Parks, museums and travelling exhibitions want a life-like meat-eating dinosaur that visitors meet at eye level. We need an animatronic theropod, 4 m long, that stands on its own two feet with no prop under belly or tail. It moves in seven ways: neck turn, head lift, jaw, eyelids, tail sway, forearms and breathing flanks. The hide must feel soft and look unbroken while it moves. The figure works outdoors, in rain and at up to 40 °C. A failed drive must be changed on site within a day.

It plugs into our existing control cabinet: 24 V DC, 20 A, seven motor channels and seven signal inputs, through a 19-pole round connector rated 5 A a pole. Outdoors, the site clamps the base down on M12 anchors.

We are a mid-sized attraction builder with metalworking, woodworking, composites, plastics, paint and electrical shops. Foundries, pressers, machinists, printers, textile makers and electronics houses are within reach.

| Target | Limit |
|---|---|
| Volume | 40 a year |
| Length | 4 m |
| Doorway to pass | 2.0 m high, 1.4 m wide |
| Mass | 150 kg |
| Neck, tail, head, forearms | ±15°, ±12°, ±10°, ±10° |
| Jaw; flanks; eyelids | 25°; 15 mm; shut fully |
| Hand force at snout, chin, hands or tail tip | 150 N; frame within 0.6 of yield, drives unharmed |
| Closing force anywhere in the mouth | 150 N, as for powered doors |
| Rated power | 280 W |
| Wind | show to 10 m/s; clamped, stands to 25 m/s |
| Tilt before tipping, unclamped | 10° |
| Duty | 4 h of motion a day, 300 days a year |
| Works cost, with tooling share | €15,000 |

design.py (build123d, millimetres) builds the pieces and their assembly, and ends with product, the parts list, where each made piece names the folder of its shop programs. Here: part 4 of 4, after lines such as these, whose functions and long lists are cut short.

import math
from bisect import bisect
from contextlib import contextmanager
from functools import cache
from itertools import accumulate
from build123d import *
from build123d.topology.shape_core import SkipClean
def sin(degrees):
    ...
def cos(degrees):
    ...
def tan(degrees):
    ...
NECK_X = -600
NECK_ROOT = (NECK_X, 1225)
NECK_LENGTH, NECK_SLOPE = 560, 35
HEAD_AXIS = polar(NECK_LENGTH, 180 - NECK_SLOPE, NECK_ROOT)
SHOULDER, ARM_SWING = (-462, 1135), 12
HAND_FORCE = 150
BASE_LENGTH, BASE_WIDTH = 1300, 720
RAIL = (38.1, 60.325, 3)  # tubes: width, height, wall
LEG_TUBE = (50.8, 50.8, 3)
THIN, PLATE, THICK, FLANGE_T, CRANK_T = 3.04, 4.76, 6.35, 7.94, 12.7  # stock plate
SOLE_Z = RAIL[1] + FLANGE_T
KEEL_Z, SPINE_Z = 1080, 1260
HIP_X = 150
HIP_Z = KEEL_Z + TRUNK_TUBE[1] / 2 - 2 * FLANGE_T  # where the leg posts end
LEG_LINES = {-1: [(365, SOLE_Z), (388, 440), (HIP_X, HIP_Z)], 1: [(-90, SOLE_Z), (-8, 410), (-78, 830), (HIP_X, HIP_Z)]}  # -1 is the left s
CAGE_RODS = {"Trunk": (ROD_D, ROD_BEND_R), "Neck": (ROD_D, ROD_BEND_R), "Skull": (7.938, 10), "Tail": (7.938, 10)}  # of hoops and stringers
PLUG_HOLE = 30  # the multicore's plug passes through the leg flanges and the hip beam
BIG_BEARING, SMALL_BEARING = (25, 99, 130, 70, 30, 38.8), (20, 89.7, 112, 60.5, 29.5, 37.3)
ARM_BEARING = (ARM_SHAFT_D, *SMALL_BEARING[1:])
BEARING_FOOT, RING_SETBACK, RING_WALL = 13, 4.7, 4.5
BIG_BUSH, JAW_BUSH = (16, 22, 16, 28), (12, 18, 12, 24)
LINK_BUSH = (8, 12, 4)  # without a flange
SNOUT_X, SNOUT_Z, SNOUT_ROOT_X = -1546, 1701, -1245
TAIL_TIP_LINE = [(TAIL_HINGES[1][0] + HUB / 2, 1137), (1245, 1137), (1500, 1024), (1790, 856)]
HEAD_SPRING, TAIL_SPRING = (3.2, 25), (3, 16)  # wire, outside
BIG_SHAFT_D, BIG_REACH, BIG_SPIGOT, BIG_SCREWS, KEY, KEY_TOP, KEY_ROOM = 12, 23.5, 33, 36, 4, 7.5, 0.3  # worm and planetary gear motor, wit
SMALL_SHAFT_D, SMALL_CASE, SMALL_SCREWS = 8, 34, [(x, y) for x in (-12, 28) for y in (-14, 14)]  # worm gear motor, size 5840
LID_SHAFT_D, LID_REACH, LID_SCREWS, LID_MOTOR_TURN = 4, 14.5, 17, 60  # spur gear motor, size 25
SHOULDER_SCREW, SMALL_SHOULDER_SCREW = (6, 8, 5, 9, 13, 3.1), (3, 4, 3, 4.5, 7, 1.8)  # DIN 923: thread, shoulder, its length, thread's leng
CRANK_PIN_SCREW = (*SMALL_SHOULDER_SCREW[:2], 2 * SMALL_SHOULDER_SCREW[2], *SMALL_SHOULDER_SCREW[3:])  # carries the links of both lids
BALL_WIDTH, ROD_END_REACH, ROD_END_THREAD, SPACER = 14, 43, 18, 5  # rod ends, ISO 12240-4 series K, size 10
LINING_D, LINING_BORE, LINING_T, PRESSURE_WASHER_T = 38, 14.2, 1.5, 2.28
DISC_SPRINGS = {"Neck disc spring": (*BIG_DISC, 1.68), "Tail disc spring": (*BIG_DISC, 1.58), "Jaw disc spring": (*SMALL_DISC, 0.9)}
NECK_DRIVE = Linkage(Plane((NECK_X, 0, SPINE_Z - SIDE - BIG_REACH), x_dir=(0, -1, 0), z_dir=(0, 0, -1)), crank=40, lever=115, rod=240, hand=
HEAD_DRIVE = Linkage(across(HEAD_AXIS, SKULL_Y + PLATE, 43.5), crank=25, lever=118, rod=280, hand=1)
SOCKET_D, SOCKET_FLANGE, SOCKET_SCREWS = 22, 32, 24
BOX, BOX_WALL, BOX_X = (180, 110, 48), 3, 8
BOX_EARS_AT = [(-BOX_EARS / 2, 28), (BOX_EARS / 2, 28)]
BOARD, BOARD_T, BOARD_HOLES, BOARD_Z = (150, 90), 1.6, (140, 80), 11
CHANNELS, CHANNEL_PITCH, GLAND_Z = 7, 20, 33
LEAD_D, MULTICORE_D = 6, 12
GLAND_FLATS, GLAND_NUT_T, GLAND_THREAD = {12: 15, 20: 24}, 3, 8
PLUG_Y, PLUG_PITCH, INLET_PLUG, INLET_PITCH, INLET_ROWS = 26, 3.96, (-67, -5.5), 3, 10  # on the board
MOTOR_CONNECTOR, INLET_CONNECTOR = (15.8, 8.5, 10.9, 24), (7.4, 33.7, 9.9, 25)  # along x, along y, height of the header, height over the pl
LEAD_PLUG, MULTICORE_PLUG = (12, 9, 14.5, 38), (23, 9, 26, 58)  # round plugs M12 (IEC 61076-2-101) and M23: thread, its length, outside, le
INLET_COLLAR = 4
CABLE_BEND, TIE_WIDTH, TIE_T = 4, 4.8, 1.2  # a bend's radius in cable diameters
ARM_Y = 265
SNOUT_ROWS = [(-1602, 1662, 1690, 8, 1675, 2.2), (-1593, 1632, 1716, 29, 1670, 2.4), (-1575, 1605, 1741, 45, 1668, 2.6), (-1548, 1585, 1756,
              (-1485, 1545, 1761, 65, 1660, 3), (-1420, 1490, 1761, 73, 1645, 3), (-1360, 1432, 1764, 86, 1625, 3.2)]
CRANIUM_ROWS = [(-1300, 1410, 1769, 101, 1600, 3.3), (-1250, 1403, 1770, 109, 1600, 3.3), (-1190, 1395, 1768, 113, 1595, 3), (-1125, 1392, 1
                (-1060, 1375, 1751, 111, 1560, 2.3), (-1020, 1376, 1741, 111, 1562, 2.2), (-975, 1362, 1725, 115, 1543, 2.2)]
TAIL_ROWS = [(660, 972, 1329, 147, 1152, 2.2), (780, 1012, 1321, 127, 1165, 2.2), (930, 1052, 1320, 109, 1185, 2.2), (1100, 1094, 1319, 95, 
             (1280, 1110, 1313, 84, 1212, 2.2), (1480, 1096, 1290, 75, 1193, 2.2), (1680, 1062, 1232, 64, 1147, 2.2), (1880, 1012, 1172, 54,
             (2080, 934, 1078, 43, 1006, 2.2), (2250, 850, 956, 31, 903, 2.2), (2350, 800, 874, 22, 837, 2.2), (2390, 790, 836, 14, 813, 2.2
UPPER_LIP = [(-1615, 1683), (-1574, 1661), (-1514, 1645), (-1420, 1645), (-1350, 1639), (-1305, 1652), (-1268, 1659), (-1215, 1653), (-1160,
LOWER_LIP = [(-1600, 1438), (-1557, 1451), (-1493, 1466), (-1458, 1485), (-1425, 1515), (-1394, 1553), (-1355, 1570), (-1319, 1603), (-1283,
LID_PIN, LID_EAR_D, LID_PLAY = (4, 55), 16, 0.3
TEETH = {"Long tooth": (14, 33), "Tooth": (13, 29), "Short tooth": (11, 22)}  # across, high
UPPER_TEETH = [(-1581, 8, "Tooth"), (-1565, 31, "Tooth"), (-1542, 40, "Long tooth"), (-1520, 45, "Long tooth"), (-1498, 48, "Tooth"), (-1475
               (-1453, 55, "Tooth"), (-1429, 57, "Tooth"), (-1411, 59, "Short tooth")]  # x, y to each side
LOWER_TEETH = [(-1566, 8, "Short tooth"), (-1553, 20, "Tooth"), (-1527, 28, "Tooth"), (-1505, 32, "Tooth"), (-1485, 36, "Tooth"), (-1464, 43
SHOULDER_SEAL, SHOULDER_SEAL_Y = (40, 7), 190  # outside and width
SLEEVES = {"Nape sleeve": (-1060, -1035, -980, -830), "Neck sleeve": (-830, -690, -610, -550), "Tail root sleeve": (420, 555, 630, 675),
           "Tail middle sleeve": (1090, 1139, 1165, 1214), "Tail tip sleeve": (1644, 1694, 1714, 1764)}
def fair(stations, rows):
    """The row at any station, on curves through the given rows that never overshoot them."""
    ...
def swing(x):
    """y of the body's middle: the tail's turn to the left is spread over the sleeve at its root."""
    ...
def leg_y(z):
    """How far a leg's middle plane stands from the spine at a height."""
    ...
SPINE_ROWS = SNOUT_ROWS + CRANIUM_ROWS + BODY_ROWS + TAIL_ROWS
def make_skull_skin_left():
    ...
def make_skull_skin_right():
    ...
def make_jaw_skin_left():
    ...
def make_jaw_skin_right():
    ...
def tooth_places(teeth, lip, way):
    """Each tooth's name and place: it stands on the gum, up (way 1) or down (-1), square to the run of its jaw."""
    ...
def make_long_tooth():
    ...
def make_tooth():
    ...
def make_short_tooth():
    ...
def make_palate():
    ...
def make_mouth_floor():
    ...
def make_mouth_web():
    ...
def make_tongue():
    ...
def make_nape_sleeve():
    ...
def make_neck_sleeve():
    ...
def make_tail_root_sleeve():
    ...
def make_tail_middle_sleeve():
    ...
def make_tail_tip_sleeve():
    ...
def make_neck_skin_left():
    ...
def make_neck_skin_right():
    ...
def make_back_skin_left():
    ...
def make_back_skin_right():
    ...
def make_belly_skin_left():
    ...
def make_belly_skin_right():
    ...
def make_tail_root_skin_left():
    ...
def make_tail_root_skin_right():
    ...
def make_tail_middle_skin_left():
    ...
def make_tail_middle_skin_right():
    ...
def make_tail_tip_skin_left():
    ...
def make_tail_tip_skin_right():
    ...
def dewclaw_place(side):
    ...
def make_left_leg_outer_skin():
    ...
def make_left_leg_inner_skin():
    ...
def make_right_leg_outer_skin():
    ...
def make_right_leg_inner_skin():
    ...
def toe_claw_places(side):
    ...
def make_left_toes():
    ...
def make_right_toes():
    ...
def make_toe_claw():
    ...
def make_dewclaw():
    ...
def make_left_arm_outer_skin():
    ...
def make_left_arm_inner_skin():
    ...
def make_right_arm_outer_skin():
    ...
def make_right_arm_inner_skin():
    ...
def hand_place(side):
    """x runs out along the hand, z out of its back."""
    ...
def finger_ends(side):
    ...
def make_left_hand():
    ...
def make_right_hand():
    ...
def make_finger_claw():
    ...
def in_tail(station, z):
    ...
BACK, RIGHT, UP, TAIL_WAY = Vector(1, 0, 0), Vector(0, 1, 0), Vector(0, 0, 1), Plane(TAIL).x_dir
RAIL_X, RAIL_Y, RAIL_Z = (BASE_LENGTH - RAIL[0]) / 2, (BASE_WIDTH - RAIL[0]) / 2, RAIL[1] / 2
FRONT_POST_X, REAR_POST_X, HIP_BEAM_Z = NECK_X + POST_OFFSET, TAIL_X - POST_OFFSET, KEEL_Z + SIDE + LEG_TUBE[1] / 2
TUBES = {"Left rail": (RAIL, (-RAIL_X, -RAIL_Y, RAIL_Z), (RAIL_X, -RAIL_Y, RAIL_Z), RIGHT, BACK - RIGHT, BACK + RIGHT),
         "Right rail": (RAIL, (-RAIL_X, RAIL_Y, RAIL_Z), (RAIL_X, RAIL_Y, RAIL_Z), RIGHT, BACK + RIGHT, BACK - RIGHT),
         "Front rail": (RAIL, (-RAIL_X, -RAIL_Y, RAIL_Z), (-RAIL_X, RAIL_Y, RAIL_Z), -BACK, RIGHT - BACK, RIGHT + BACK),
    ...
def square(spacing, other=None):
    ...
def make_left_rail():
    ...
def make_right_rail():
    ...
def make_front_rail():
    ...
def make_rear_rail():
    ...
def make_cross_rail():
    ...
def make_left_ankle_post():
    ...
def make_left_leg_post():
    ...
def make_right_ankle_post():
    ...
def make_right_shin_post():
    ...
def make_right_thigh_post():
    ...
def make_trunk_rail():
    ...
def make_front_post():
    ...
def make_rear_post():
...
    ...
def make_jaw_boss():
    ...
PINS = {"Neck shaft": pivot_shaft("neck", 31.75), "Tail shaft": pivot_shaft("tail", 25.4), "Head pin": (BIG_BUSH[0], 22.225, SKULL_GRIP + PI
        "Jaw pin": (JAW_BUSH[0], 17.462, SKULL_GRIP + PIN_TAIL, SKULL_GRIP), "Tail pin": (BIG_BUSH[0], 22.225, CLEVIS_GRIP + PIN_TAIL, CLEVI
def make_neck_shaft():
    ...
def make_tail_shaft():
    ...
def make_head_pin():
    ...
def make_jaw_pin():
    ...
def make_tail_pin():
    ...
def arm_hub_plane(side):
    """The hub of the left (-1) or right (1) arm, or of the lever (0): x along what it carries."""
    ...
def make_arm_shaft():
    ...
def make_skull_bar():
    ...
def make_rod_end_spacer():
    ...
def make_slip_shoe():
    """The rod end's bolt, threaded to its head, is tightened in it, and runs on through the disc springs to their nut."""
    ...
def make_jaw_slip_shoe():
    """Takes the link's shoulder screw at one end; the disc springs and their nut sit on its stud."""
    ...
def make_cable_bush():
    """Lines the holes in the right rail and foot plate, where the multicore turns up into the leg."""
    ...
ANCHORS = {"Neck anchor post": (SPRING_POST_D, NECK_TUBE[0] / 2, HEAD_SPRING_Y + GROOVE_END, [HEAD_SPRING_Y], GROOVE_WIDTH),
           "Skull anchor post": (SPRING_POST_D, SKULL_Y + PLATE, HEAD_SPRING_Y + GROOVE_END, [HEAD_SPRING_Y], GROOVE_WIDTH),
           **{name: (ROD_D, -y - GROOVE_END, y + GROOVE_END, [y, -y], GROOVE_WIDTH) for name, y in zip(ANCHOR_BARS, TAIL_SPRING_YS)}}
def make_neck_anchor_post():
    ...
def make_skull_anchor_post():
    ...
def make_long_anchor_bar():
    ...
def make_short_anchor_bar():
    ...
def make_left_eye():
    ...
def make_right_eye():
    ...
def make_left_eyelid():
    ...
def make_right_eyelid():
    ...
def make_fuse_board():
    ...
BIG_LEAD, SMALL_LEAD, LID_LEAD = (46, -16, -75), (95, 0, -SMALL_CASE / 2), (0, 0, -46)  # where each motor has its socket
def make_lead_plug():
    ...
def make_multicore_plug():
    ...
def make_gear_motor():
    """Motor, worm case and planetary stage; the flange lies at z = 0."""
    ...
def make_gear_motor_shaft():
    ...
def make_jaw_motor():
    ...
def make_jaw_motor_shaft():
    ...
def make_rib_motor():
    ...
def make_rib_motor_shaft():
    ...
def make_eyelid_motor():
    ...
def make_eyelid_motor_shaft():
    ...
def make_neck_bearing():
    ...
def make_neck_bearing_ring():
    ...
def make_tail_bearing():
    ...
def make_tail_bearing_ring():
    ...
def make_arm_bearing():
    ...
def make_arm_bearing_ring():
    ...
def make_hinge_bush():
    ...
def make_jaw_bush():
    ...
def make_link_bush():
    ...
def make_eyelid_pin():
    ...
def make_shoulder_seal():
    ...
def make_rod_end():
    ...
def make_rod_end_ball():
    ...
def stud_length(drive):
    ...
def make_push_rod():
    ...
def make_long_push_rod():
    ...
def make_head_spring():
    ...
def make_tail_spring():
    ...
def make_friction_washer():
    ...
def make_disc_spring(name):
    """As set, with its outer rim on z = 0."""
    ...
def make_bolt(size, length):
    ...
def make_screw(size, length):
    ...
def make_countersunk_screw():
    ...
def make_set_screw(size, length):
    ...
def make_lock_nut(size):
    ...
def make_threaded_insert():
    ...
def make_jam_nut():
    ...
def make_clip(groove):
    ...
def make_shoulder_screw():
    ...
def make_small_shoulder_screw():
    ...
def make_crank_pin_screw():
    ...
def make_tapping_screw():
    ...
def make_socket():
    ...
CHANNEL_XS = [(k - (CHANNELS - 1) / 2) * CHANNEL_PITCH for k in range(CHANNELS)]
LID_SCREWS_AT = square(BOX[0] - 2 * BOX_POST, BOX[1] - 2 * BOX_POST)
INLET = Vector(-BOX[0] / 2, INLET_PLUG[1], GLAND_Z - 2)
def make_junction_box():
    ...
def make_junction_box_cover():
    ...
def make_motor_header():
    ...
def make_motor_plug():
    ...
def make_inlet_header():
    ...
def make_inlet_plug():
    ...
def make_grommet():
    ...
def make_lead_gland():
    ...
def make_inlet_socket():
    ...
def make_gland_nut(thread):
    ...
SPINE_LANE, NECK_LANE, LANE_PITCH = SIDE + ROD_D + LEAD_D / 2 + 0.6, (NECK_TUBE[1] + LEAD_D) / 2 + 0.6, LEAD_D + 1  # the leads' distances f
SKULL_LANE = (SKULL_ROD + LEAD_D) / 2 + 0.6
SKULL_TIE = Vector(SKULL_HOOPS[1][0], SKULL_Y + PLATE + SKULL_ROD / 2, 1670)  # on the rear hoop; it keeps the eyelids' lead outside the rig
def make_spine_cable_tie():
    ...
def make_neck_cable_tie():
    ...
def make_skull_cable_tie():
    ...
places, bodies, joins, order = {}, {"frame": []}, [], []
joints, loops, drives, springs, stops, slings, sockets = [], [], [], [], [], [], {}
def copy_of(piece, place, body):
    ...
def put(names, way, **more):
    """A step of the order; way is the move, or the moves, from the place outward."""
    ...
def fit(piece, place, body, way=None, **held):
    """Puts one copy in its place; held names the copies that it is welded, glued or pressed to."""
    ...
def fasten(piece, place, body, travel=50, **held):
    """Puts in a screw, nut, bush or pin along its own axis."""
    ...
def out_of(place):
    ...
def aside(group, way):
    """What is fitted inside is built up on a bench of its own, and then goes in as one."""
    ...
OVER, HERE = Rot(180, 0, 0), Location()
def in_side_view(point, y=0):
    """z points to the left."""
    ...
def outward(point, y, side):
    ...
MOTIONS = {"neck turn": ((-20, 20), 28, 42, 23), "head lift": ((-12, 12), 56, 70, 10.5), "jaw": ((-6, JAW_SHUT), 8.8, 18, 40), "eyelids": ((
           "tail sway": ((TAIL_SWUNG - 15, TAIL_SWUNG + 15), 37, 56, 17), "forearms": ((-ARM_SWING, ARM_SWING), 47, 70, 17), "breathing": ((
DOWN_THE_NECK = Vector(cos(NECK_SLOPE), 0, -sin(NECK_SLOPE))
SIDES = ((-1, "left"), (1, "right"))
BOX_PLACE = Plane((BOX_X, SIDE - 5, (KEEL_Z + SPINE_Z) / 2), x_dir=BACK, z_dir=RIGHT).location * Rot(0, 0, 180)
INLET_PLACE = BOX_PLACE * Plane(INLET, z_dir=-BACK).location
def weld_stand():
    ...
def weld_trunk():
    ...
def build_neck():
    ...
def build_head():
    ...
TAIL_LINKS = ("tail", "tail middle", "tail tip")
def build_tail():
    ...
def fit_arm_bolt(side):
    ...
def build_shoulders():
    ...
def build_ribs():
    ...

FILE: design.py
def fit_electrics():
    way = [RIGHT * 50, UP * 38, BACK * 520, RIGHT * 200]
    connectors = [(kind, BOX_PLACE * Pos(*at, BOARD_Z + BOARD_T)) for kind, at in [("Inlet", INLET_PLUG), *(("Motor", (x, PLUG_Y)) for x in CHANNEL_XS)]]
    with aside("junction box", way):
        fit("Junction box", BOX_PLACE, "frame")
        for piece, thread, entry in [("Inlet socket", 20, INLET_PLACE), *(("Lead gland", 12, BOX_PLACE * Plane((x, BOX[1] / 2, GLAND_Z), x_dir=UP, z_dir=RIGHT).location) for x in CHANNEL_XS)]:
            fasten(piece, entry, "frame")
            fasten(f"Gland nut M{thread}", entry * Pos(0, 0, -BOX_WALL) * OVER, "frame", 20)
        with aside("board", RIGHT * 80):
            board = fit("Fuse board", BOX_PLACE * Pos(0, 0, BOARD_Z), "frame")
            for kind, place in connectors:
                fasten(kind + " header", place, "frame", solder=[board])
        for x, y in square(*BOARD_HOLES):
            fasten("Tapping screw", BOX_PLACE * Pos(x, y, BOARD_Z + BOARD_T), "frame")
        for kind, place in connectors:
            fasten(kind + " plug", place, "frame", 45)
    for x, y in BOX_EARS_AT:
        fasten("Screw M5x14", BOX_PLACE * Pos(x, y, BOX_WALL), "frame", 20)
        fasten("Lock nut M5", BOX_PLACE * Pos(x, y, -THIN) * OVER, "frame", 20)
    fasten("Grommet", Pos(HIP_X, leg_y(HIP_Z), HIP_BEAM_Z + LEG_TUBE[1] / 2), "frame")
    fit("Junction box cover", BOX_PLACE * Pos(0, 0, BOX[2]), "frame", way)
    for x, y in LID_SCREWS_AT:
        fasten("Tapping screw", BOX_PLACE * Pos(x, y, BOX[2] + BOX_WALL), "frame", 20)
    fit("Multicore plug", INLET_PLACE * Pos(0, 0, INLET_COLLAR), "frame", [BACK * 15, UP * 60, RIGHT * 250])
    for body, place in sockets.values():
        fit("Lead plug", place, body, [out_of(place) * 30, -RIGHT * 150] if body == "neck" else out_of(place) * 15)
    ties = [("Spine cable tie", Plane((x, 0, SPINE_Z), x_dir=RIGHT, z_dir=BACK), "frame", "Trunk rail-2") for x in (-260, -430)]
    ties += [("Spine cable tie", Plane((x, 0, SPINE_Z), x_dir=-RIGHT, z_dir=BACK), "frame", "Trunk rail-2") for x in (230, 380)]
    ties += [("Neck cable tie", Plane(Vector(NECK_X, 0, NECK_ROOT[1]) - DOWN_THE_NECK * s, x_dir=RIGHT.cross(DOWN_THE_NECK), z_dir=DOWN_THE_NECK), "neck", "Neck beam-1") for s in (195, 440)]
    ties += [("Skull cable tie", Plane(SKULL_TIE, x_dir=-BACK, z_dir=UP), "head", "Skull hoop B-1")]
    for piece, place, body, tube in ties:
        tie = copy_of(piece, place, body)
        put([tie], None, in_place="tied")
        joins.append([tie, tube, "tie"])
    socket = Pos(BASE_LENGTH / 2, RAIL_Y, RAIL_Z) * Plane.YZ.location
    fasten("Socket", socket, "frame")
    for x, y in square(SOCKET_SCREWS):
        fasten("Screw M3x8", socket * Pos(x, y, 2.5), "frame")


def glue_halves(name, body, cores):
    first = fit(f"{name} left", HERE, body, -RIGHT * 400, glue=cores)
    return [first, fit(f"{name} right", HERE, body, RIGHT * 400, glue=[*cores, first])]


def pull_on(name, body, ahead, behind, stations):
    """Draws a sleeve on along the spine, past those values of x, and glues its hems. ahead and behind are a body and its foam."""
    middle = fair([r[0] for r in SPINE_ROWS], [((r[1] + r[2]) / 2,) for r in SPINE_ROWS])
    run = [Vector(x, swing(x), *middle(max(x, CRANIUM_ROWS[0][0]))) for x in stations]
    hide = fit(name, HERE, body, [b - a for a, b in zip(run, run[1:])], glue=ahead[1] + behind[1])
    slings.append([hide, ahead[0], behind[0]])

def glue_skin():
    """The skin has no hatch: a drive is reached by slitting the seam beside it, which is then glued again."""
    hoops = {part: [f"{name}-1" for name in HOOPS if name.startswith(part)] for part in CAGE_RODS}
    legs = []
    for side, word in SIDES:
        posts = [f"{name}-1" for name in TUBES if name.lower().startswith(word) and name.endswith("post")]
        inner = fit(f"{word.capitalize()} leg inner skin", HERE, "frame", [RIGHT * -side * 28, BACK * side * -400], glue=posts)
        outer = fit(f"{word.capitalize()} leg outer skin", HERE, "frame", RIGHT * side * 200, glue=[*posts, inner])
        foot = fit(f"{word.capitalize()} toes", HERE, "frame", Vector(-cos(15), side * sin(15), 0.2) * 300, glue=[inner, outer])
        for place in toe_claw_places(side):
            fit("Toe claw", place, "frame", Plane(place).x_dir * 60, glue=[foot])
        fit("Dewclaw", dewclaw_place(side), "frame", RIGHT * -side * 60, glue=[inner])
        legs.append(inner)
    with aside("belly", [-UP * 300, -BACK * 1200]):
        belly = glue_halves("Belly skin", "frame", hoops["Trunk"])
    backs = glue_halves("Back skin", "frame", hoops["Trunk"][:1] + hoops["Trunk"][3:])  # the flanks lift off hoops B and C to breathe
    for (side, _), leg, under, back in zip(SIDES, legs, belly, backs):
        joins.extend([[under, leg, "glue"], [back, under, "glue"]])
        fasten("Shoulder seal", outward(SHOULDER, SHOULDER_SEAL_Y, side), "frame", 120, glue=[back])
    trunk, neck = ("frame", backs + belly), ("neck", glue_halves("Neck skin", "neck", hoops["Neck"]))
    pull_on("Neck sleeve", "neck", neck, trunk, (-830, -905, -1000, -1200, -1900))
    skull = glue_halves("Skull skin", "head", ["Snout rim-1", *hoops["Skull"]])
    joins.extend([half, f"{word.capitalize()} eye-1", "glue"] for half, (_, word) in zip(skull, SIDES))
    jaw = glue_halves("Jaw skin", "jaw", ["Jaw blade-1", "Jaw rim-1"])
    pull_on("Nape sleeve", "neck", ("head", skull), neck, (-1020, -1200, -1900))
    tail = [trunk, *((body, glue_halves(name, body, cores)) for body, name, cores in zip(TAIL_LINKS, ("Tail root skin", "Tail middle skin", "Tail tip skin"), (hoops["Tail"][:4], hoops["Tail"][4:], ["Tail tip tube-1"])))]
    for name, ahead, behind in zip([*SLEEVES][2:], tail, tail[1:]):
        rear = SLEEVES[name][-1]
        pull_on(name, ahead[0], ahead, behind, [rear, *(r[0] for r in TAIL_ROWS[::2] if r[0] > rear), TAIL_ROWS[-1][0] + 300])
    with aside("lower gums", [UP * 10, -BACK * 350]):
        floor = fit("Mouth floor", HERE, "jaw", glue=jaw)
        fit("Mouth web", HERE, "jaw", UP * 100, glue=[floor])
        fit("Tongue", HERE, "jaw", UP * 100, glue=[floor])
        for name, place in tooth_places(LOWER_TEETH, LOWER_LIP, 1):
            fasten(name, place, "jaw", glue=[floor])
    with aside("upper gums", [-UP * 8, -BACK * 300]):
        palate = fit("Palate", HERE, "head", glue=skull)
        for name, place in tooth_places(UPPER_TEETH, UPPER_LIP, -1):
            fasten(name, place, "head", glue=[palate])
    for side, word in SIDES:
        with aside(word + " arm core", RIGHT * side * 150):
            block = fit("Arm hub", arm_hub_plane(side), "arms")
            core = fit(f"{word.capitalize()} arm core", in_side_view(SHOULDER, side * ARM_Y), "arms", -UP * 100, weld=[block])
            inner = fit(f"{word.capitalize()} arm inner skin", HERE, "arms", RIGHT * -side * 100, glue=[core])
        fit_arm_bolt(side)
        outer = fit(f"{word.capitalize()} arm outer skin", HERE, "arms", RIGHT * side * 100, glue=[core, inner])
        hand = fit(f"{word.capitalize()} hand", hand_place(side), "arms", Plane(hand_place(side)).x_dir * 100, glue=[core, inner, outer])
        for place in finger_ends(side):
            fit("Finger claw", hand_place(side) * place, "arms", Plane(hand_place(side) * place).x_dir * 50, glue=[hand])


def laid(body, corners, diameter=LEAD_D):
    """Points and directions of a cable that is tied to one body: its ends, and the start and end of each bend."""
    corners = [Vector(c) for c in corners]
    ways = [(b - a).normalized() for a, b in zip(corners, corners[1:])]
    points = [[body, corners[0], ways[0]]]
    for corner, before, after in zip(corners[1:], ways, ways[1:]):
        turn, radius = before.get_angle(after), CABLE_BEND * diameter
        middle = corner + (after - before).normalized() * radius * (1 / cos(turn / 2) - 1)
        points += [[body, corner - before * radius * tan(turn / 2), before], *[[body, middle, (before + after).normalized()]] * (turn > 50), [body, corner + after * radius * tan(turn / 2), after]]
    return points + [[body, corners[-1], ways[-1]]]


def in_box(*point):
    return (BOX_PLACE * Pos(*point)).position


def under_neck(x, y):
    return (x, y, on_line((NECK_ROOT, HEAD_AXIS), x) - NECK_LANE / cos(NECK_SLOPE))


def cables():
    """The multicore from the socket up the right leg, and a lead to each motor. Where a lead passes from one body to the next, it hangs in a bight."""
    def from_plug(channel, z):
        plug = in_box(CHANNEL_XS[channel], PLUG_Y + MOTOR_CONNECTOR[1] / 2, GLAND_Z)
        return [plug, (plug.X, plug.Y, z)]

    def along_spine(lane, end):
        high, z = SPINE_Z + 13 + lane * LANE_PITCH, SPINE_Z + (lane - 1.5) * LANE_PITCH
        start = from_plug(-1 - lane, high)
        return [*start, (-110, start[0].Y, high), (-200, SPINE_LANE, z), (end, SPINE_LANE, z)]

    def to_motor(motion, straight):
        return [(sockets[motion][1] * Pos(0, 0, LEAD_PLUG[3] + s)).position for s in (straight, 0)]

    def up_the_neck(lane):
        y, z = (0.5 - lane) * LANE_PITCH, 1235 + lane * 9
        return (laid("frame", [*along_spine(lane, -505), (-525, 55, z + 8)])
                + laid("neck", [(-670, 50, z - 5), under_neck(-722 + 14 * lane, y), under_neck(-1000, y), (-1020, y, 1462)]))
    inlet, leg = (INLET_PLACE * Pos(0, 0, INLET_COLLAR + MULTICORE_PLUG[3])).position, [(x, leg_y(z), z) for x, z in LEG_LINES[1]]
    floor = RAIL[2] + MULTICORE_D / 2 + 1
    multicore = [(BASE_LENGTH / 2 - 12, RAIL_Y, RAIL_Z), (560, RAIL_Y, RAIL_Z), (460, RAIL_Y, floor), (leg[0][0], RAIL_Y, floor), (*leg[0][:2], SOLE_Z + 12), *leg[1:-1], (*leg[-1][:2], HIP_Z - 18), (*leg[-1][:2], 1214), inlet + BACK * 85, inlet]
    tail, ribs, arms = to_motor("tail sway", 36), to_motor("breathing", 26), to_motor("forearms", 175)
    lids = SKULL_TIE - BACK * SKULL_LANE
    runs = [laid("frame", [*from_plug(0, 1305), (110, -SPINE_LANE, 1305), (190, -SPINE_LANE, SPINE_Z), (440, -SPINE_LANE, SPINE_Z), (440, -SPINE_LANE, 1085), tail[0] + UP * 61, *tail]),
            laid("frame", [*from_plug(1, 1315), ribs[0] + (160, 0, 145), ribs[0] + BACK * 160, *ribs]),
            laid("frame", [*from_plug(2, 1305), arms[0] + UP * 267, *arms]),
            laid("frame", [*along_spine(3, -290), *to_motor("neck turn", 109)]),
            laid("frame", [*along_spine(2, -440), (-490, SPINE_LANE, 1360), (-535, 20, 1360), (-555, 10, 1375)]) + laid("neck", [(-640, -45, 1378), *to_motor("head lift", 25)]),
            up_the_neck(1) + laid("head", to_motor("jaw", 8)),
            up_the_neck(0) + laid("head", [lids - UP * 160, lids + UP * 30, *to_motor("eyelids", 22)])]
    pigtail = laid("frame", [(INLET_PLACE * Pos(0, 0, -GLAND_THREAD)).position, in_box(INLET_PLUG[0] - INLET_CONNECTOR[0] / 2, INLET.Y, INLET.Z)])
    return [{"d": d, "finish": "black rubber", "through": run} for d, run in ((MULTICORE_D, laid("frame", multicore, MULTICORE_D)), *((LEAD_D, run) for run in runs), (MULTICORE_D, pigtail))]


def copies(name, part):
    return [place * part for place in places[name]]


def tapped(size, pitch, start, end, male=False):
    return {"male": male, "d": size, "pitch": pitch, "from": start, "to": end}


PITCH = {3: 0.5, 4: 0.7, 5: 0.8, 6: 1, 10: 1.5}
LOCKED = " with locking patch"  # DIN 267-28, on each screw in metal that no lock nut holds tight
SKIN, GUMS, STEEL, STAINLESS = "#c99a7c rubber", "#a83240 rubber", "mild steel S235", "stainless steel 304"


def piece_list():
    def made(names, material, finish):
        return {name: {"folder": name.lower().replace(" ", "_"), "material": material, "finish": finish} for name in names}

    def unit(name, moving, bought, grams, threads, material="steel", moving_threads=()):
        return {name: {"bought": bought, "material": material, "finish": "zinc steel", "grams": grams[0], "threads": threads},
                f"{name} {moving}": {"bought": bought, "material": "steel", "finish": "steel", "grams": grams[1], "threads": list(moving_threads)}}

    def motor(name, bought, grams, size, holes, depth, lead, facing=BACK):
        return unit(name, "shaft", bought + ", thermal switch and M12 socket", grams,
                    [*(tapped(size, PITCH[size], (x, y, 0), (x, y, -depth)) for x, y in holes), tapped(LEAD_PLUG[0], 1, lead, Vector(lead) + facing * LEAD_PLUG[1], True)])

    def screwed_plug(bought, sizes, grams):
        return {"bought": bought, "material": "brass", "finish": "black plastic", "grams": grams, "threads": [tapped(sizes[0], 1, (0, 0, 0), (0, 0, sizes[1] + 1))]}
    pieces = {**made([n for n in places if n.endswith((" skin", " skin left", " skin right", " toes", " hand"))], "foam", SKIN),
              **made(SLEEVES, "rubber", SKIN),
              **made(["Mouth web", "Tongue"], "foam", GUMS), **made(["Palate", "Mouth floor"], "rubber CR", GUMS),
              **made(["Toe claw"], "foam", "#54443c rubber"), **made(["Finger claw", "Dewclaw"], "foam", "#96765e rubber"),
              **made(TEETH, "foam", "#ece4d4 rubber"),  # soft, so that they cannot pierce a hand in the mouth
              **made(["Left eye", "Right eye"], "PA12", "#b8601e paint"), **made(["Left eyelid", "Right eyelid"], "PA12", "#c99a7c paint"),
              **made([*TUBES, *HOOPS, *STRINGERS, *HUBS, *ANCHORS, *RIMS, "Snout ridge", "Tail tip tube", "Left arm core", "Right arm core", "Foot plate", "Leg flange", "Gusset", "Neck gusset", "Neck bearing plate",
                      "Tail bearing plate", "Shoulder plate", "Motor shelf", "Arm motor plate", "Head motor plate", "Rib motor plate", "Box plate", "Rib mast", "Rib", "Rib panel", "Skull plate", "Skull bar", "Eyelid motor plate",
                      "Jaw blade", "Jaw boss", "Arm lever", "Tail clevis", "Tail stop", "Neck stop fork", "Tail stop fork", "Cable bush"], STEEL, "black paint"),
              **made(["Swing lever", "Jaw lever"], STAINLESS, "black paint"),  # the friction track is left bare and must not rust; welded with 309L wire
              **made([*CRANKS, "Flat link", "Rod end spacer", "Slip shoe", "Jaw slip shoe", "Pressure washer"], STEEL, "zinc steel"), **made([*PINS, "Arm shaft"], "steel C45", "zinc steel"),
              **made(["Eyelid link"], "acetal (POM)", "black plastic"), **made(["Fuse board"], "FR4", "green plastic"),
              **motor("Gear motor", "worm and planetary gear motor 24 V 60 W, 125:1, 22 rpm, 10 N m, 15 at peak, IP65, with park switch", (1450, 40), 5, square(BIG_SCREWS), 10, BIG_LEAD),
              **motor("Lift motor", "worm and planetary gear motor 24 V 60 W, 225:1, 13 rpm, 12 N m, 15 at peak, IP65, with park switch", (1450, 40), 5, square(BIG_SCREWS), 10, BIG_LEAD),
              **motor("Jaw motor", "worm gear motor 5840, 24 V 20 W, 40 rpm, 2.4 N m, 5 at peak, IP65, with park switch", (360, 15), 4, SMALL_SCREWS, 7, SMALL_LEAD),
              **motor("Rib motor", "worm gear motor 5840, double shaft, 24 V 15 W, 12 rpm, 4 N m, 7 at peak, IP65, with park switch", (360, 28), 4, SMALL_SCREWS, 7, SMALL_LEAD),
              **motor("Eyelid motor", "gear motor 25, 24 V 4 W, 120 rpm, 0.15 N m, 0.4 at peak, IP65, with Hall index", (80, 2), 3, [(k * LID_SCREWS / 2, 0) for k in (-1, 1)], 5, LID_LEAD, -UP),
              **unit("Rod end", "ball", "rod end SI 10 T/K, M10", (55, 15), [tapped(10, 1.5, (ROD_END_REACH, 0, 0), (ROD_END_REACH - 21, 0, 0))]),
              "Push rod": {"bought": f"ROD M10x{stud_length(NECK_DRIVE)}"}, "Long push rod": {"bought": f"ROD M10x{stud_length(HEAD_DRIVE)}"}, "Jam nut": {"bought": "ISO4035 M10"},
              "Tapping screw": {"bought": "TAPPING 2.9x9.5"}, "Countersunk screw": {"bought": "ISO10642 M5x16" + LOCKED, "finish": "zinc steel"},
              "Threaded insert": {"bought": "INSERT M3x4"},
              "Eyelid pin": {"bought": "ISO2338 {}x{}".format(*LID_PIN), "material": "stainless steel 304", "finish": "steel"},
              "Shoulder seal": {"bought": "all-rubber lip seal for a 3/4 shaft, outside {}, width {}".format(*SHOULDER_SEAL), "material": "rubber NBR", "finish": "black rubber"},
              "Link bush": {"bought": "oiled sintered bronze bush {} x {} x {}, bore E7".format(*LINK_BUSH), "material": "sintered bronze", "finish": "bronze"},
              "Lead plug": screwed_plug("keyed M12 plug, A-coded, 4 poles, 4 A, IP67, moulded on its lead", LEAD_PLUG, 15),
              "Multicore plug": screwed_plug("keyed M23 cable plug, 19 poles, 8 A, IP67", MULTICORE_PLUG, 90),
              "Head spring": {"bought": "extension spring {} x {}, free length 175 inside the loops, 2.45 N/mm, initial tension 50 N, galvanised wire of grade SH".format(*HEAD_SPRING), "material": "spring steel", "finish": "zinc steel"},
              "Tail spring": {"bought": "extension spring 3 x 16, free length 88 inside the loops, 16.5 N/mm, initial tension 80 N, galvanised wire of grade SH", "material": "spring steel", "finish": "zinc steel"},
              **{name: {"bought": "disc spring {} x {} x {}, free height {}, zinc flake".format(*sizes), "material": "spring steel", "finish": "zinc steel"} for name, sizes in DISC_SPRINGS.items()},
              "Friction washer": {"bought": f"phenolic friction washer {LINING_D} x {LINING_BORE} x {LINING_T} for dry slip clutches, friction 0.3", "material": "phenolic laminate", "finish": "#5a4632 plastic"},
              "Socket": {"bought": "keyed circular flange socket, 24 mm shell, 19 poles, 5 A each, IP67, with flange gasket", "material": "zinc", "finish": "black paint", "grams": 35},
              "Junction box": {"bought": "junction box 180 x 110 x 51, IP65, with tapped entries", "material": "ABS", "finish": "light grey plastic",
                               "threads": [tapped(20, 1.5, INLET, INLET + BACK * BOX_WALL), *(tapped(12, 1.5, (x, BOX[1] / 2, GLAND_Z), (x, BOX[1] / 2 - BOX_WALL, GLAND_Z)) for x in CHANNEL_XS)]},
              "Junction box cover": {"bought": "cover with gasket for junction box 180 x 110", "material": "ABS", "finish": "light grey plastic"},  # its gasket and the socket's are not drawn
              **{name: {"bought": "cable tie 4.8 x 250, weatherproof", "material": "PA6", "finish": "black plastic"} for name in ("Spine cable tie", "Neck cable tie", "Skull cable tie")},
              **{f"{kind} {half}": {"bought": name, "material": "PA6", "finish": finish} for half in ("header", "plug")
                 for kind, name, finish in (("Motor", "connector JST VH, 4 poles, 10 A, header and latching plug", "white plastic"), ("Inlet", "connector Micro-Fit 3.0, 20 poles, 5 A, header and latching plug", "black plastic"))},
              "Grommet": {"bought": f"split sleeved grommet for a {PLUG_HOLE} hole in 3 sheet, bore 13", "material": "rubber EPDM", "finish": "black rubber"},
              "Lead gland": {"bought": "GLAND M12"},
              "Inlet socket": {"bought": "keyed M23 panel socket, 19 poles, 8 A, IP67, M20 x 1.5, with wire tails", "material": "brass", "finish": "steel", "grams": 50,
                               "threads": [tapped(20, 1.5, (0, 0, 0), (0, 0, -GLAND_THREAD), True), tapped(MULTICORE_PLUG[0], 1, (0, 0, INLET_COLLAR), (0, 0, INLET_COLLAR + MULTICORE_PLUG[1]), True)]}}
    for name, bearing, size in (("Neck bearing", BIG_BEARING, "25"), ("Tail bearing", SMALL_BEARING, "20"), ("Arm bearing", ARM_BEARING, "3/4")):
        screw = tapped(6, 1, (-bearing[0] / 2 - RING_WALL, 0, bearing[5] - 4), (-bearing[0] / 2, 0, bearing[5] - 4))  # one of the ring's two set screws
        pieces |= unit(name, "ring", f"sealed oval flange ball bearing unit FYTB {size} TF", (500, 100) if bearing[0] > 20 else (400, 80), [], "cast iron", [screw])
    for thread in GLAND_FLATS:
        pieces[f"Gland nut M{thread}"] = {"bought": f"lock nut M{thread} x 1.5 for a cable gland", "material": "brass", "finish": "brass", "threads": [tapped(thread, 1.5, (0, 0, 0), (0, 0, GLAND_NUT_T))]}
    for name, sizes in (("Hinge bush", BIG_BUSH), ("Jaw bush", JAW_BUSH)):
        pieces[name] = {"bought": "flanged sintered bronze bush {} x {} x {}, bore E7".format(*sizes), "material": "sintered bronze", "finish": "bronze"}
    for name, (thread, _, long, tip, _, _) in (("Shoulder screw", SHOULDER_SCREW), ("Small shoulder screw", SMALL_SHOULDER_SCREW), ("Crank pin screw", CRANK_PIN_SCREW)):
        pieces[name] = {"bought": f"hardened stainless shoulder screw DIN 923 M{thread}, ground shoulder {long}{LOCKED}", "material": "stainless steel 420", "finish": "steel", "threads": [tapped(thread, PITCH[thread], (0, 0, -long), (0, 0, -long - tip), True)]}
    for kind, standard in (("Bolt", "ISO4017"), ("Screw", "ISO4762"), ("Set screw", "ISO4026"), ("Lock nut", "ISO7040"), ("Clip", "DIN6799")):
        pieces |= {name: {"bought": name.replace(kind, standard), "finish": "zinc steel"} for name in places if name.startswith(kind + " ")}
    for name in ["Screw M3x8", "Screw M4x10", "Screw M10x30", "Bolt M10x50", *(n for n in places if n.startswith("Set screw"))]:
        pieces[name]["bought"] += LOCKED
    return {name: pieces[name] for name in places}


if __name__ == "__main__":
    for stage in (weld_stand, weld_trunk, build_neck, build_head, build_tail, build_shoulders, build_ribs, fit_electrics, glue_skin):
        stage()
    assembly = Compound(children=[
        *copies("Left rail", make_left_rail()),  # Left rail
        *copies("Front rail", make_front_rail()),  # Front rail
        *copies("Cross rail", make_cross_rail()),  # Cross rail
        *copies("Rear rail", make_rear_rail()),  # Rear rail
        *copies("Right rail", make_right_rail()),  # Right rail
        *copies("Foot plate", make_foot_plate()),  # Foot plate
        *copies("Left ankle post", make_left_ankle_post()),  # Left ankle post
        *copies("Left leg post", make_left_leg_post()),  # Left leg post
        *copies("Leg flange", make_leg_flange()),  # Leg flange
        *copies("Cable bush", make_cable_bush()),  # Cable bush
        *copies("Right ankle post", make_right_ankle_post()),  # Right ankle post
        *copies("Right shin post", make_right_shin_post()),  # Right shin post
        *copies("Right thigh post", make_right_thigh_post()),  # Right thigh post
        *copies("Trunk rail", make_trunk_rail()),  # Trunk rail
        *copies("Hip beam", make_hip_beam()),  # Hip beam
        *copies("Gusset", make_gusset()),  # Gusset
        *copies("Hip strut", make_hip_strut()),  # Hip strut
        *copies("Front post", make_front_post()),  # Front post
        *copies("Neck bearing plate", make_neck_bearing_plate()),  # Neck bearing plate
        *copies("Rear post", make_rear_post()),  # Rear post
        *copies("Tail bearing plate", make_tail_bearing_plate()),  # Tail bearing plate
        *copies("Box plate", make_box_plate()),  # Box plate
        *copies("Trunk hoop A", make_trunk_hoop_a()),  # Trunk hoop A
        *copies("Trunk hoop B", make_trunk_hoop_b()),  # Trunk hoop B
        *copies("Trunk hoop C", make_trunk_hoop_c()),  # Trunk hoop C
        *copies("Trunk hoop D", make_trunk_hoop_d()),  # Trunk hoop D
        *copies("Trunk hoop E", make_trunk_hoop_e()),  # Trunk hoop E
        *copies("Trunk hoop F", make_trunk_hoop_f()),  # Trunk hoop F
        *copies("Belly stringer", make_belly_stringer()),  # Belly stringer
        *copies("Flank stringer", make_flank_stringer()),  # Flank stringer
        *copies("Shoulder beam", make_shoulder_beam()),  # Shoulder beam
        *copies("Shoulder plate", make_shoulder_plate()),  # Shoulder plate
        *copies("Motor shelf", make_motor_shelf()),  # Motor shelf
        *copies("Arm motor plate", make_arm_motor_plate()),  # Arm motor plate
        *copies("Rib motor plate", make_rib_motor_plate()),  # Rib motor plate
        *copies("Rib mast", make_rib_mast()),  # Rib mast
        *copies("Link bush", make_link_bush()),  # Link bush
        *copies("Bolt M12x35", make_bolt(12, 35)),  # Bolt M12x35
        *copies("Lock nut M12", make_lock_nut(12)),  # Lock nut M12
        *copies("Neck bearing", make_neck_bearing()),  # Neck bearing
        *copies("Neck bearing ring", make_neck_bearing_ring()),  # Neck bearing ring
        *copies("Bolt M10x35", make_bolt(10, 35)),  # Bolt M10x35
        *copies("Lock nut M10", make_lock_nut(10)),  # Lock nut M10
        *copies("Tail bearing", make_tail_bearing()),  # Tail bearing
        *copies("Tail bearing ring", make_tail_bearing_ring()),  # Tail bearing ring
        *copies("Neck hub", make_neck_hub()),  # Neck hub
        *copies("Neck beam", make_neck_beam()),  # Neck beam
        *copies("Neck gusset", make_neck_gusset()),  # Neck gusset
        *copies("Swing lever", make_swing_lever()),  # Swing lever
        *copies("Neck stop fork", make_neck_stop_fork()),  # Neck stop fork
        *copies("Hinge boss", make_hinge_boss()),  # Hinge boss
        *copies("Head motor plate", make_head_motor_plate()),  # Head motor plate
        *copies("Neck anchor post", make_neck_anchor_post()),  # Neck anchor post
        *copies("Neck hoop A", make_neck_hoop_a()),  # Neck hoop A
        *copies("Neck hoop B", make_neck_hoop_b()),  # Neck hoop B
        *copies("Neck hoop C", make_neck_hoop_c()),  # Neck hoop C
        *copies("Throat stringer", make_throat_stringer()),  # Throat stringer
        *copies("Hinge bush", make_hinge_bush()),  # Hinge bush
        *copies("Neck shaft", make_neck_shaft()),  # Neck shaft
        *copies("Bolt M8x50", make_bolt(8, 50)),  # Bolt M8x50
        *copies("Lock nut M8", make_lock_nut(8)),  # Lock nut M8
        *copies("Set screw M6x6", make_set_screw(6, 6)),  # Set screw M6x6
        *copies("Gear motor", make_gear_motor()),  # Gear motor
        *copies("Gear motor shaft", make_gear_motor_shaft()),  # Gear motor shaft
        *copies("Countersunk screw", make_countersunk_screw()),  # Countersunk screw
        *copies("Neck crank", make_neck_crank()),  # Neck crank
        *copies("Set screw M5x8", make_set_screw(5, 8)),  # Set screw M5x8
        *copies("Rod end spacer", make_rod_end_spacer()),  # Rod end spacer
        *copies("Push rod", make_push_rod()),  # Push rod
        *copies("Jam nut", make_jam_nut()),  # Jam nut
        *copies("Rod end", make_rod_end()),  # Rod end
        *copies("Rod end ball", make_rod_end_ball()),  # Rod end ball
        *copies("Screw M10x30", make_screw(10, 30)),  # Screw M10x30
        *copies("Bolt M10x50", make_bolt(10, 50)),  # Bolt M10x50
        *copies("Slip shoe", make_slip_shoe()),  # Slip shoe
        *copies("Friction washer", make_friction_washer()),  # Friction washer
        *copies("Pressure washer", make_pressure_washer()),  # Pressure washer
        *copies("Neck disc spring", make_disc_spring("Neck disc spring")),  # Neck disc spring
        *copies("Lift motor", make_gear_motor()),  # Lift motor
        *copies("Lift motor shaft", make_gear_motor_shaft()),  # Lift motor shaft
        *copies("Head crank", make_head_crank()),  # Head crank
        *copies("Skull plate", make_skull_plate()),  # Skull plate
        *copies("Skull anchor post", make_skull_anchor_post()),  # Skull anchor post
        *copies("Skull bar", make_skull_bar()),  # Skull bar
        *copies("Snout rim", make_snout_rim()),  # Snout rim
        *copies("Snout ridge", make_snout_ridge()),  # Snout ridge
        *copies("Eyelid motor plate", make_eyelid_motor_plate()),  # Eyelid motor plate
        *copies("Skull hoop A", make_skull_hoop_a()),  # Skull hoop A
        *copies("Skull hoop B", make_skull_hoop_b()),  # Skull hoop B
        *copies("Jaw motor", make_jaw_motor()),  # Jaw motor
        *copies("Jaw motor shaft", make_jaw_motor_shaft()),  # Jaw motor shaft
        *copies("Screw M4x10", make_screw(4, 10)),  # Screw M4x10
        *copies("Jaw crank", make_jaw_crank()),  # Jaw crank
        *copies("Set screw M4x6", make_set_screw(4, 6)),  # Set screw M4x6
        *copies("Jaw boss", make_jaw_boss()),  # Jaw boss
        *copies("Jaw blade", make_jaw_blade()),  # Jaw blade
        *copies("Jaw lever", make_jaw_lever()),  # Jaw lever
        *copies("Jaw slip shoe", make_jaw_slip_shoe()),  # Jaw slip shoe
        *copies("Jaw disc spring", make_disc_spring("Jaw disc spring")),  # Jaw disc spring
        *copies("Jaw rim", make_jaw_rim()),  # Jaw rim
        *copies("Jaw bush", make_jaw_bush()),  # Jaw bush
        *copies("Jaw pin", make_jaw_pin()),  # Jaw pin
        *copies("Clip 9", make_clip(9)),  # Clip 9
        *copies("Flat link", make_flat_link()),  # Flat link
        *copies("Shoulder screw", make_shoulder_screw()),  # Shoulder screw
        *copies("Eyelid motor", make_eyelid_motor()),  # Eyelid motor
        *copies("Eyelid motor shaft", make_eyelid_motor_shaft()),  # Eyelid motor shaft
        *copies("Screw M3x8", make_screw(3, 8)),  # Screw M3x8
        *copies("Eyelid crank", make_eyelid_crank()),  # Eyelid crank
        *copies("Set screw M3x4", make_set_screw(3, 4)),  # Set screw M3x4
        *copies("Crank pin screw", make_crank_pin_screw()),  # Crank pin screw
        *copies("Left eye", make_left_eye()),  # Left eye
        *copies("Right eye", make_right_eye()),  # Right eye
        *copies("Eyelid pin", make_eyelid_pin()),  # Eyelid pin
        *copies("Eyelid link", make_eyelid_link()),  # Eyelid link

        *copies("Small shoulder screw", make_small_shoulder_screw()),  # Small shoulder screw
        *copies("Left eyelid", make_left_eyelid()),  # Left eyelid
        *copies("Threaded insert", make_threaded_insert()),  # Threaded insert
        *copies("Right eyelid", make_right_eyelid()),  # Right eyelid
        *copies("Head pin", make_head_pin()),  # Head pin
        *copies("Clip 12", make_clip(12)),  # Clip 12
        *copies("Long push rod", make_long_push_rod()),  # Long push rod
        *copies("Screw M10x40", make_screw(10, 40)),  # Screw M10x40
        *copies("Head spring", make_head_spring()),  # Head spring
        *copies("Tail hub", make_tail_hub()),  # Tail hub
        *copies("Tail root tube", make_tail_root_tube()),  # Tail root tube
        *copies("Tail hoop A", make_tail_hoop_a()),  # Tail hoop A
        *copies("Tail hoop B", make_tail_hoop_b()),  # Tail hoop B
        *copies("Tail hoop C", make_tail_hoop_c()),  # Tail hoop C
        *copies("Tail hoop D", make_tail_hoop_d()),  # Tail hoop D
        *copies("Tail root stringer", make_tail_root_stringer()),  # Tail root stringer
        *copies("Tail clevis", make_tail_clevis()),  # Tail clevis
        *copies("Tail stop", make_tail_stop()),  # Tail stop
        *copies("Long anchor bar", make_long_anchor_bar()),  # Long anchor bar
        *copies("Tail shaft", make_tail_shaft()),  # Tail shaft
        *copies("Tail crank", make_tail_crank()),  # Tail crank
        *copies("Tail stop fork", make_tail_stop_fork()),  # Tail stop fork
        *copies("Tail disc spring", make_disc_spring("Tail disc spring")),  # Tail disc spring
        *copies("Tail middle tube", make_tail_middle_tube()),  # Tail middle tube
        *copies("Tail hoop E", make_tail_hoop_e()),  # Tail hoop E
        *copies("Tail hoop F", make_tail_hoop_f()),  # Tail hoop F
        *copies("Tail hoop G", make_tail_hoop_g()),  # Tail hoop G
        *copies("Tail middle stringer", make_tail_middle_stringer()),  # Tail middle stringer
        *copies("Short anchor bar", make_short_anchor_bar()),  # Short anchor bar
        *copies("Tail pin", make_tail_pin()),  # Tail pin
        *copies("Tail spring", make_tail_spring()),  # Tail spring
        *copies("Tail tip tube", make_tail_tip_tube()),  # Tail tip tube
        *copies("Arm bearing", make_arm_bearing()),  # Arm bearing
        *copies("Arm bearing ring", make_arm_bearing_ring()),  # Arm bearing ring
        *copies("Arm hub", make_arm_hub()),  # Arm hub
        *copies("Arm lever", make_arm_lever()),  # Arm lever
        *copies("Arm shaft", make_arm_shaft()),  # Arm shaft
        *copies("Bolt M6x40", make_bolt(6, 40)),  # Bolt M6x40
        *copies("Lock nut M6", make_lock_nut(6)),  # Lock nut M6
        *copies("Arm crank", make_arm_crank()),  # Arm crank
        *copies("Rib motor", make_rib_motor()),  # Rib motor
        *copies("Rib motor shaft", make_rib_motor_shaft()),  # Rib motor shaft
        *copies("Rib crank", make_rib_crank()),  # Rib crank
        *copies("Rib", make_rib()),  # Rib
        *copies("Rib panel", make_rib_panel()),  # Rib panel
        *copies("Junction box", make_junction_box()),  # Junction box
        *copies("Inlet socket", make_inlet_socket()),  # Inlet socket
        *copies("Gland nut M20", make_gland_nut(20)),  # Gland nut M20
        *copies("Lead gland", make_lead_gland()),  # Lead gland
        *copies("Gland nut M12", make_gland_nut(12)),  # Gland nut M12
        *copies("Fuse board", make_fuse_board()),  # Fuse board
        *copies("Inlet header", make_inlet_header()),  # Inlet header
        *copies("Motor header", make_motor_header()),  # Motor header
        *copies("Tapping screw", make_tapping_screw()),  # Tapping screw
        *copies("Screw M5x14", make_screw(5, 14)),  # Screw M5x14
        *copies("Lock nut M5", make_lock_nut(5)),  # Lock nut M5
        *copies("Inlet plug", make_inlet_plug()),  # Inlet plug
        *copies("Motor plug", make_motor_plug()),  # Motor plug
        *copies("Grommet", make_grommet()),  # Grommet
        *copies("Junction box cover", make_junction_box_cover()),  # Junction box cover
        *copies("Multicore plug", make_multicore_plug()),  # Multicore plug
        *copies("Lead plug", make_lead_plug()),  # Lead plug
        *copies("Spine cable tie", make_spine_cable_tie()),  # Spine cable tie
        *copies("Neck cable tie", make_neck_cable_tie()),  # Neck cable tie
        *copies("Skull cable tie", make_skull_cable_tie()),  # Skull cable tie
        *copies("Socket", make_socket()),  # Socket
        *copies("Left leg inner skin", make_left_leg_inner_skin()),  # Left leg inner skin
        *copies("Left leg outer skin", make_left_leg_outer_skin()),  # Left leg outer skin
        *copies("Left toes", make_left_toes()),  # Left toes
        *copies("Toe claw", make_toe_claw()),  # Toe claw
        *copies("Dewclaw", make_dewclaw()),  # Dewclaw
        *copies("Right leg inner skin", make_right_leg_inner_skin()),  # Right leg inner skin
        *copies("Right leg outer skin", make_right_leg_outer_skin()),  # Right leg outer skin
        *copies("Right toes", make_right_toes()),  # Right toes
        *copies("Belly skin left", make_belly_skin_left()),  # Belly skin left
        *copies("Belly skin right", make_belly_skin_right()),  # Belly skin right
        *copies("Back skin left", make_back_skin_left()),  # Back skin left
        *copies("Back skin right", make_back_skin_right()),  # Back skin right
        *copies("Neck skin left", make_neck_skin_left()),  # Neck skin left
        *copies("Neck skin right", make_neck_skin_right()),  # Neck skin right
        *copies("Skull skin left", make_skull_skin_left()),  # Skull skin left
        *copies("Skull skin right", make_skull_skin_right()),  # Skull skin right
        *copies("Jaw skin left", make_jaw_skin_left()),  # Jaw skin left
        *copies("Jaw skin right", make_jaw_skin_right()),  # Jaw skin right
        *copies("Tail root skin left", make_tail_root_skin_left()),  # Tail root skin left
        *copies("Tail root skin right", make_tail_root_skin_right()),  # Tail root skin right
        *copies("Tail middle skin left", make_tail_middle_skin_left()),  # Tail middle skin left
        *copies("Tail middle skin right", make_tail_middle_skin_right()),  # Tail middle skin right
        *copies("Tail tip skin left", make_tail_tip_skin_left()),  # Tail tip skin left
        *copies("Tail tip skin right", make_tail_tip_skin_right()),  # Tail tip skin right
        *copies("Shoulder seal", make_shoulder_seal()),  # Shoulder seal
        *copies("Neck sleeve", make_neck_sleeve()),  # Neck sleeve
        *copies("Nape sleeve", make_nape_sleeve()),  # Nape sleeve
        *copies("Tail root sleeve", make_tail_root_sleeve()),  # Tail root sleeve
        *copies("Tail middle sleeve", make_tail_middle_sleeve()),  # Tail middle sleeve
        *copies("Tail tip sleeve", make_tail_tip_sleeve()),  # Tail tip sleeve
        *copies("Mouth floor", make_mouth_floor()),  # Mouth floor
        *copies("Mouth web", make_mouth_web()),  # Mouth web
        *copies("Tongue", make_tongue()),  # Tongue
        *copies("Short tooth", make_short_tooth()),  # Short tooth
        *copies("Tooth", make_tooth()),  # Tooth
        *copies("Palate", make_palate()),  # Palate
        *copies("Long tooth", make_long_tooth()),  # Long tooth
        *copies("Left arm core", make_left_arm_core()),  # Left arm core
        *copies("Left arm inner skin", make_left_arm_inner_skin()),  # Left arm inner skin
        *copies("Left arm outer skin", make_left_arm_outer_skin()),  # Left arm outer skin
        *copies("Left hand", make_left_hand()),  # Left hand
        *copies("Finger claw", make_finger_claw()),  # Finger claw
        *copies("Right arm core", make_right_arm_core()),  # Right arm core
        *copies("Right arm inner skin", make_right_arm_inner_skin()),  # Right arm inner skin
        *copies("Right arm outer skin", make_right_arm_outer_skin()),  # Right arm outer skin
        *copies("Right hand", make_right_hand()),  # Right hand
    ])

    product = {
        "name": "Animatronic theropod, 4 m",
        "yearly": 40,
        "pieces": piece_list(),
        "bodies": bodies,
        "joins": joins,
        "joints": sorted(joints, key=lambda joint: [*MOTIONS, joint["name"]].index(joint["name"])),
        "loops": loops,
        "stops": stops,
        "springs": springs,
        "slings": slings,
        "drives": drives,
        "tools": [{"on": "Skull skin left-1", "at": [SNOUT_ROWS[0][0], 0, SNOUT_ROWS[0][4]], "payload_kg": 0}],  # the snout; the figure carries nothing
        # Supply: one rail, 24 V SELV, 11.6 A with all motors at their rating and 17.6 A at their peak, from the 24 V 20 A supply in the control cabinet, which stands apart.
        # The cabinet also holds the show controller with a 10 A low-side speed driver for each motor, the infrared trigger, the loudspeaker, and the stop button, which cuts this rail.
        # Each driver limits the current to its motor's peak, and latches off after 1 s at that limit or when the park signal fails to come.
        # Cable 1, 19 x 0.75 mm2, from the socket to the M23 plug at the junction box, and on by its socket's tails (cable 9) to J8 of the fuse board: +24 V on four cores of 5 A, 0 V,
        # seven returns to the drivers, seven park signals to the controller's inputs. A draw wire, laid in as the stand is welded, pulls it down the leg. Unplugged, with its grommet out, it lets the trunk off the stand.
        # Cables 2 to 8, 4 x 0.75 mm2: fused +24 V, return, park switch and 0 V of one motor each. They are wired into the box on the bench, and each ends in an M12 plug at its motor.
        # The gearing holds the pose; there are no brakes. The fuses back up the drivers: each holds its motor's rated current, trips on a stall that its driver fails to limit, and resets itself, since nobody reaches it under the skin.
        #   cable: header, driver, motion, amperes in the show (rms), rated, at peak; at 20 C the fuse holds, and trips at
        #   2: J1, 1, tail sway, 1.1, 2.5, 3.8; 2.6, 5.2       3: J2, 2, breathing, 0.25, 0.6, 1; 0.75, 1.5
        #   4: J3, 3, forearms, 0.7, 2.5, 3.8; 2.6, 5.2        5: J4, 4, neck turn, 1, 2.5, 3.8; 2.6, 5.2
        #   6: J5, 5, head lift, 0.7, 2.5, 3; 2.6, 5.2         7: J6, 6, jaw, 0.3, 0.8, 1.7; 1, 2
        #   8: J7, 7, eyelids, 0.05, 0.2, 0.5; 0.3, 0.6
        "cables": cables(),
        "order": order,
        "show": [{"move": {"jaw": 23, "head lift": -10, "neck turn": -18, "tail sway": 23, "tail middle lag": -4, "tail tip lag": -5, "forearms": -11, "breathing": 5.5}, "seconds": 1.6},
                 {"move": {"eyelids": 55}, "seconds": 0.3},
                 {"move": {"eyelids": 0}, "seconds": 0.3},
                 {"move": {"jaw": -4, "head lift": 11, "neck turn": 18, "tail sway": -5, "tail middle lag": 4, "tail tip lag": 5, "forearms": 11, "breathing": 0}, "seconds": 2.4},
                 {"move": {"jaw": 22, "head lift": 0, "neck turn": 0, "tail sway": 12, "tail middle lag": 0, "tail tip lag": 0, "forearms": 0, "breathing": 2}, "seconds": 1},
                 {"move": {"jaw": 0, "tail sway": 0, "breathing": 0}, "seconds": 0.9}],
        # The clutches slip under their drives' peaks, so that each crank can slide its shoe back: the tail's at 47 N m, the neck's at 35 and the jaw's at 14.5. A harder push or gust goes through the stops into the frame.
        "spec": {"grams": 130000,
                 "size": [4000, None, None], "volts": 24, "watts": 280,
                 "loads": [{"on": name, "newtons": HAND_FORCE, "way": -UP, "at": at} for name, at in (("Tail tip tube-1", in_tail(*TAIL_TIP_LINE[-1])), ("Snout rim-1", (SNOUT_X, 0, SNOUT_Z)))]},
    }
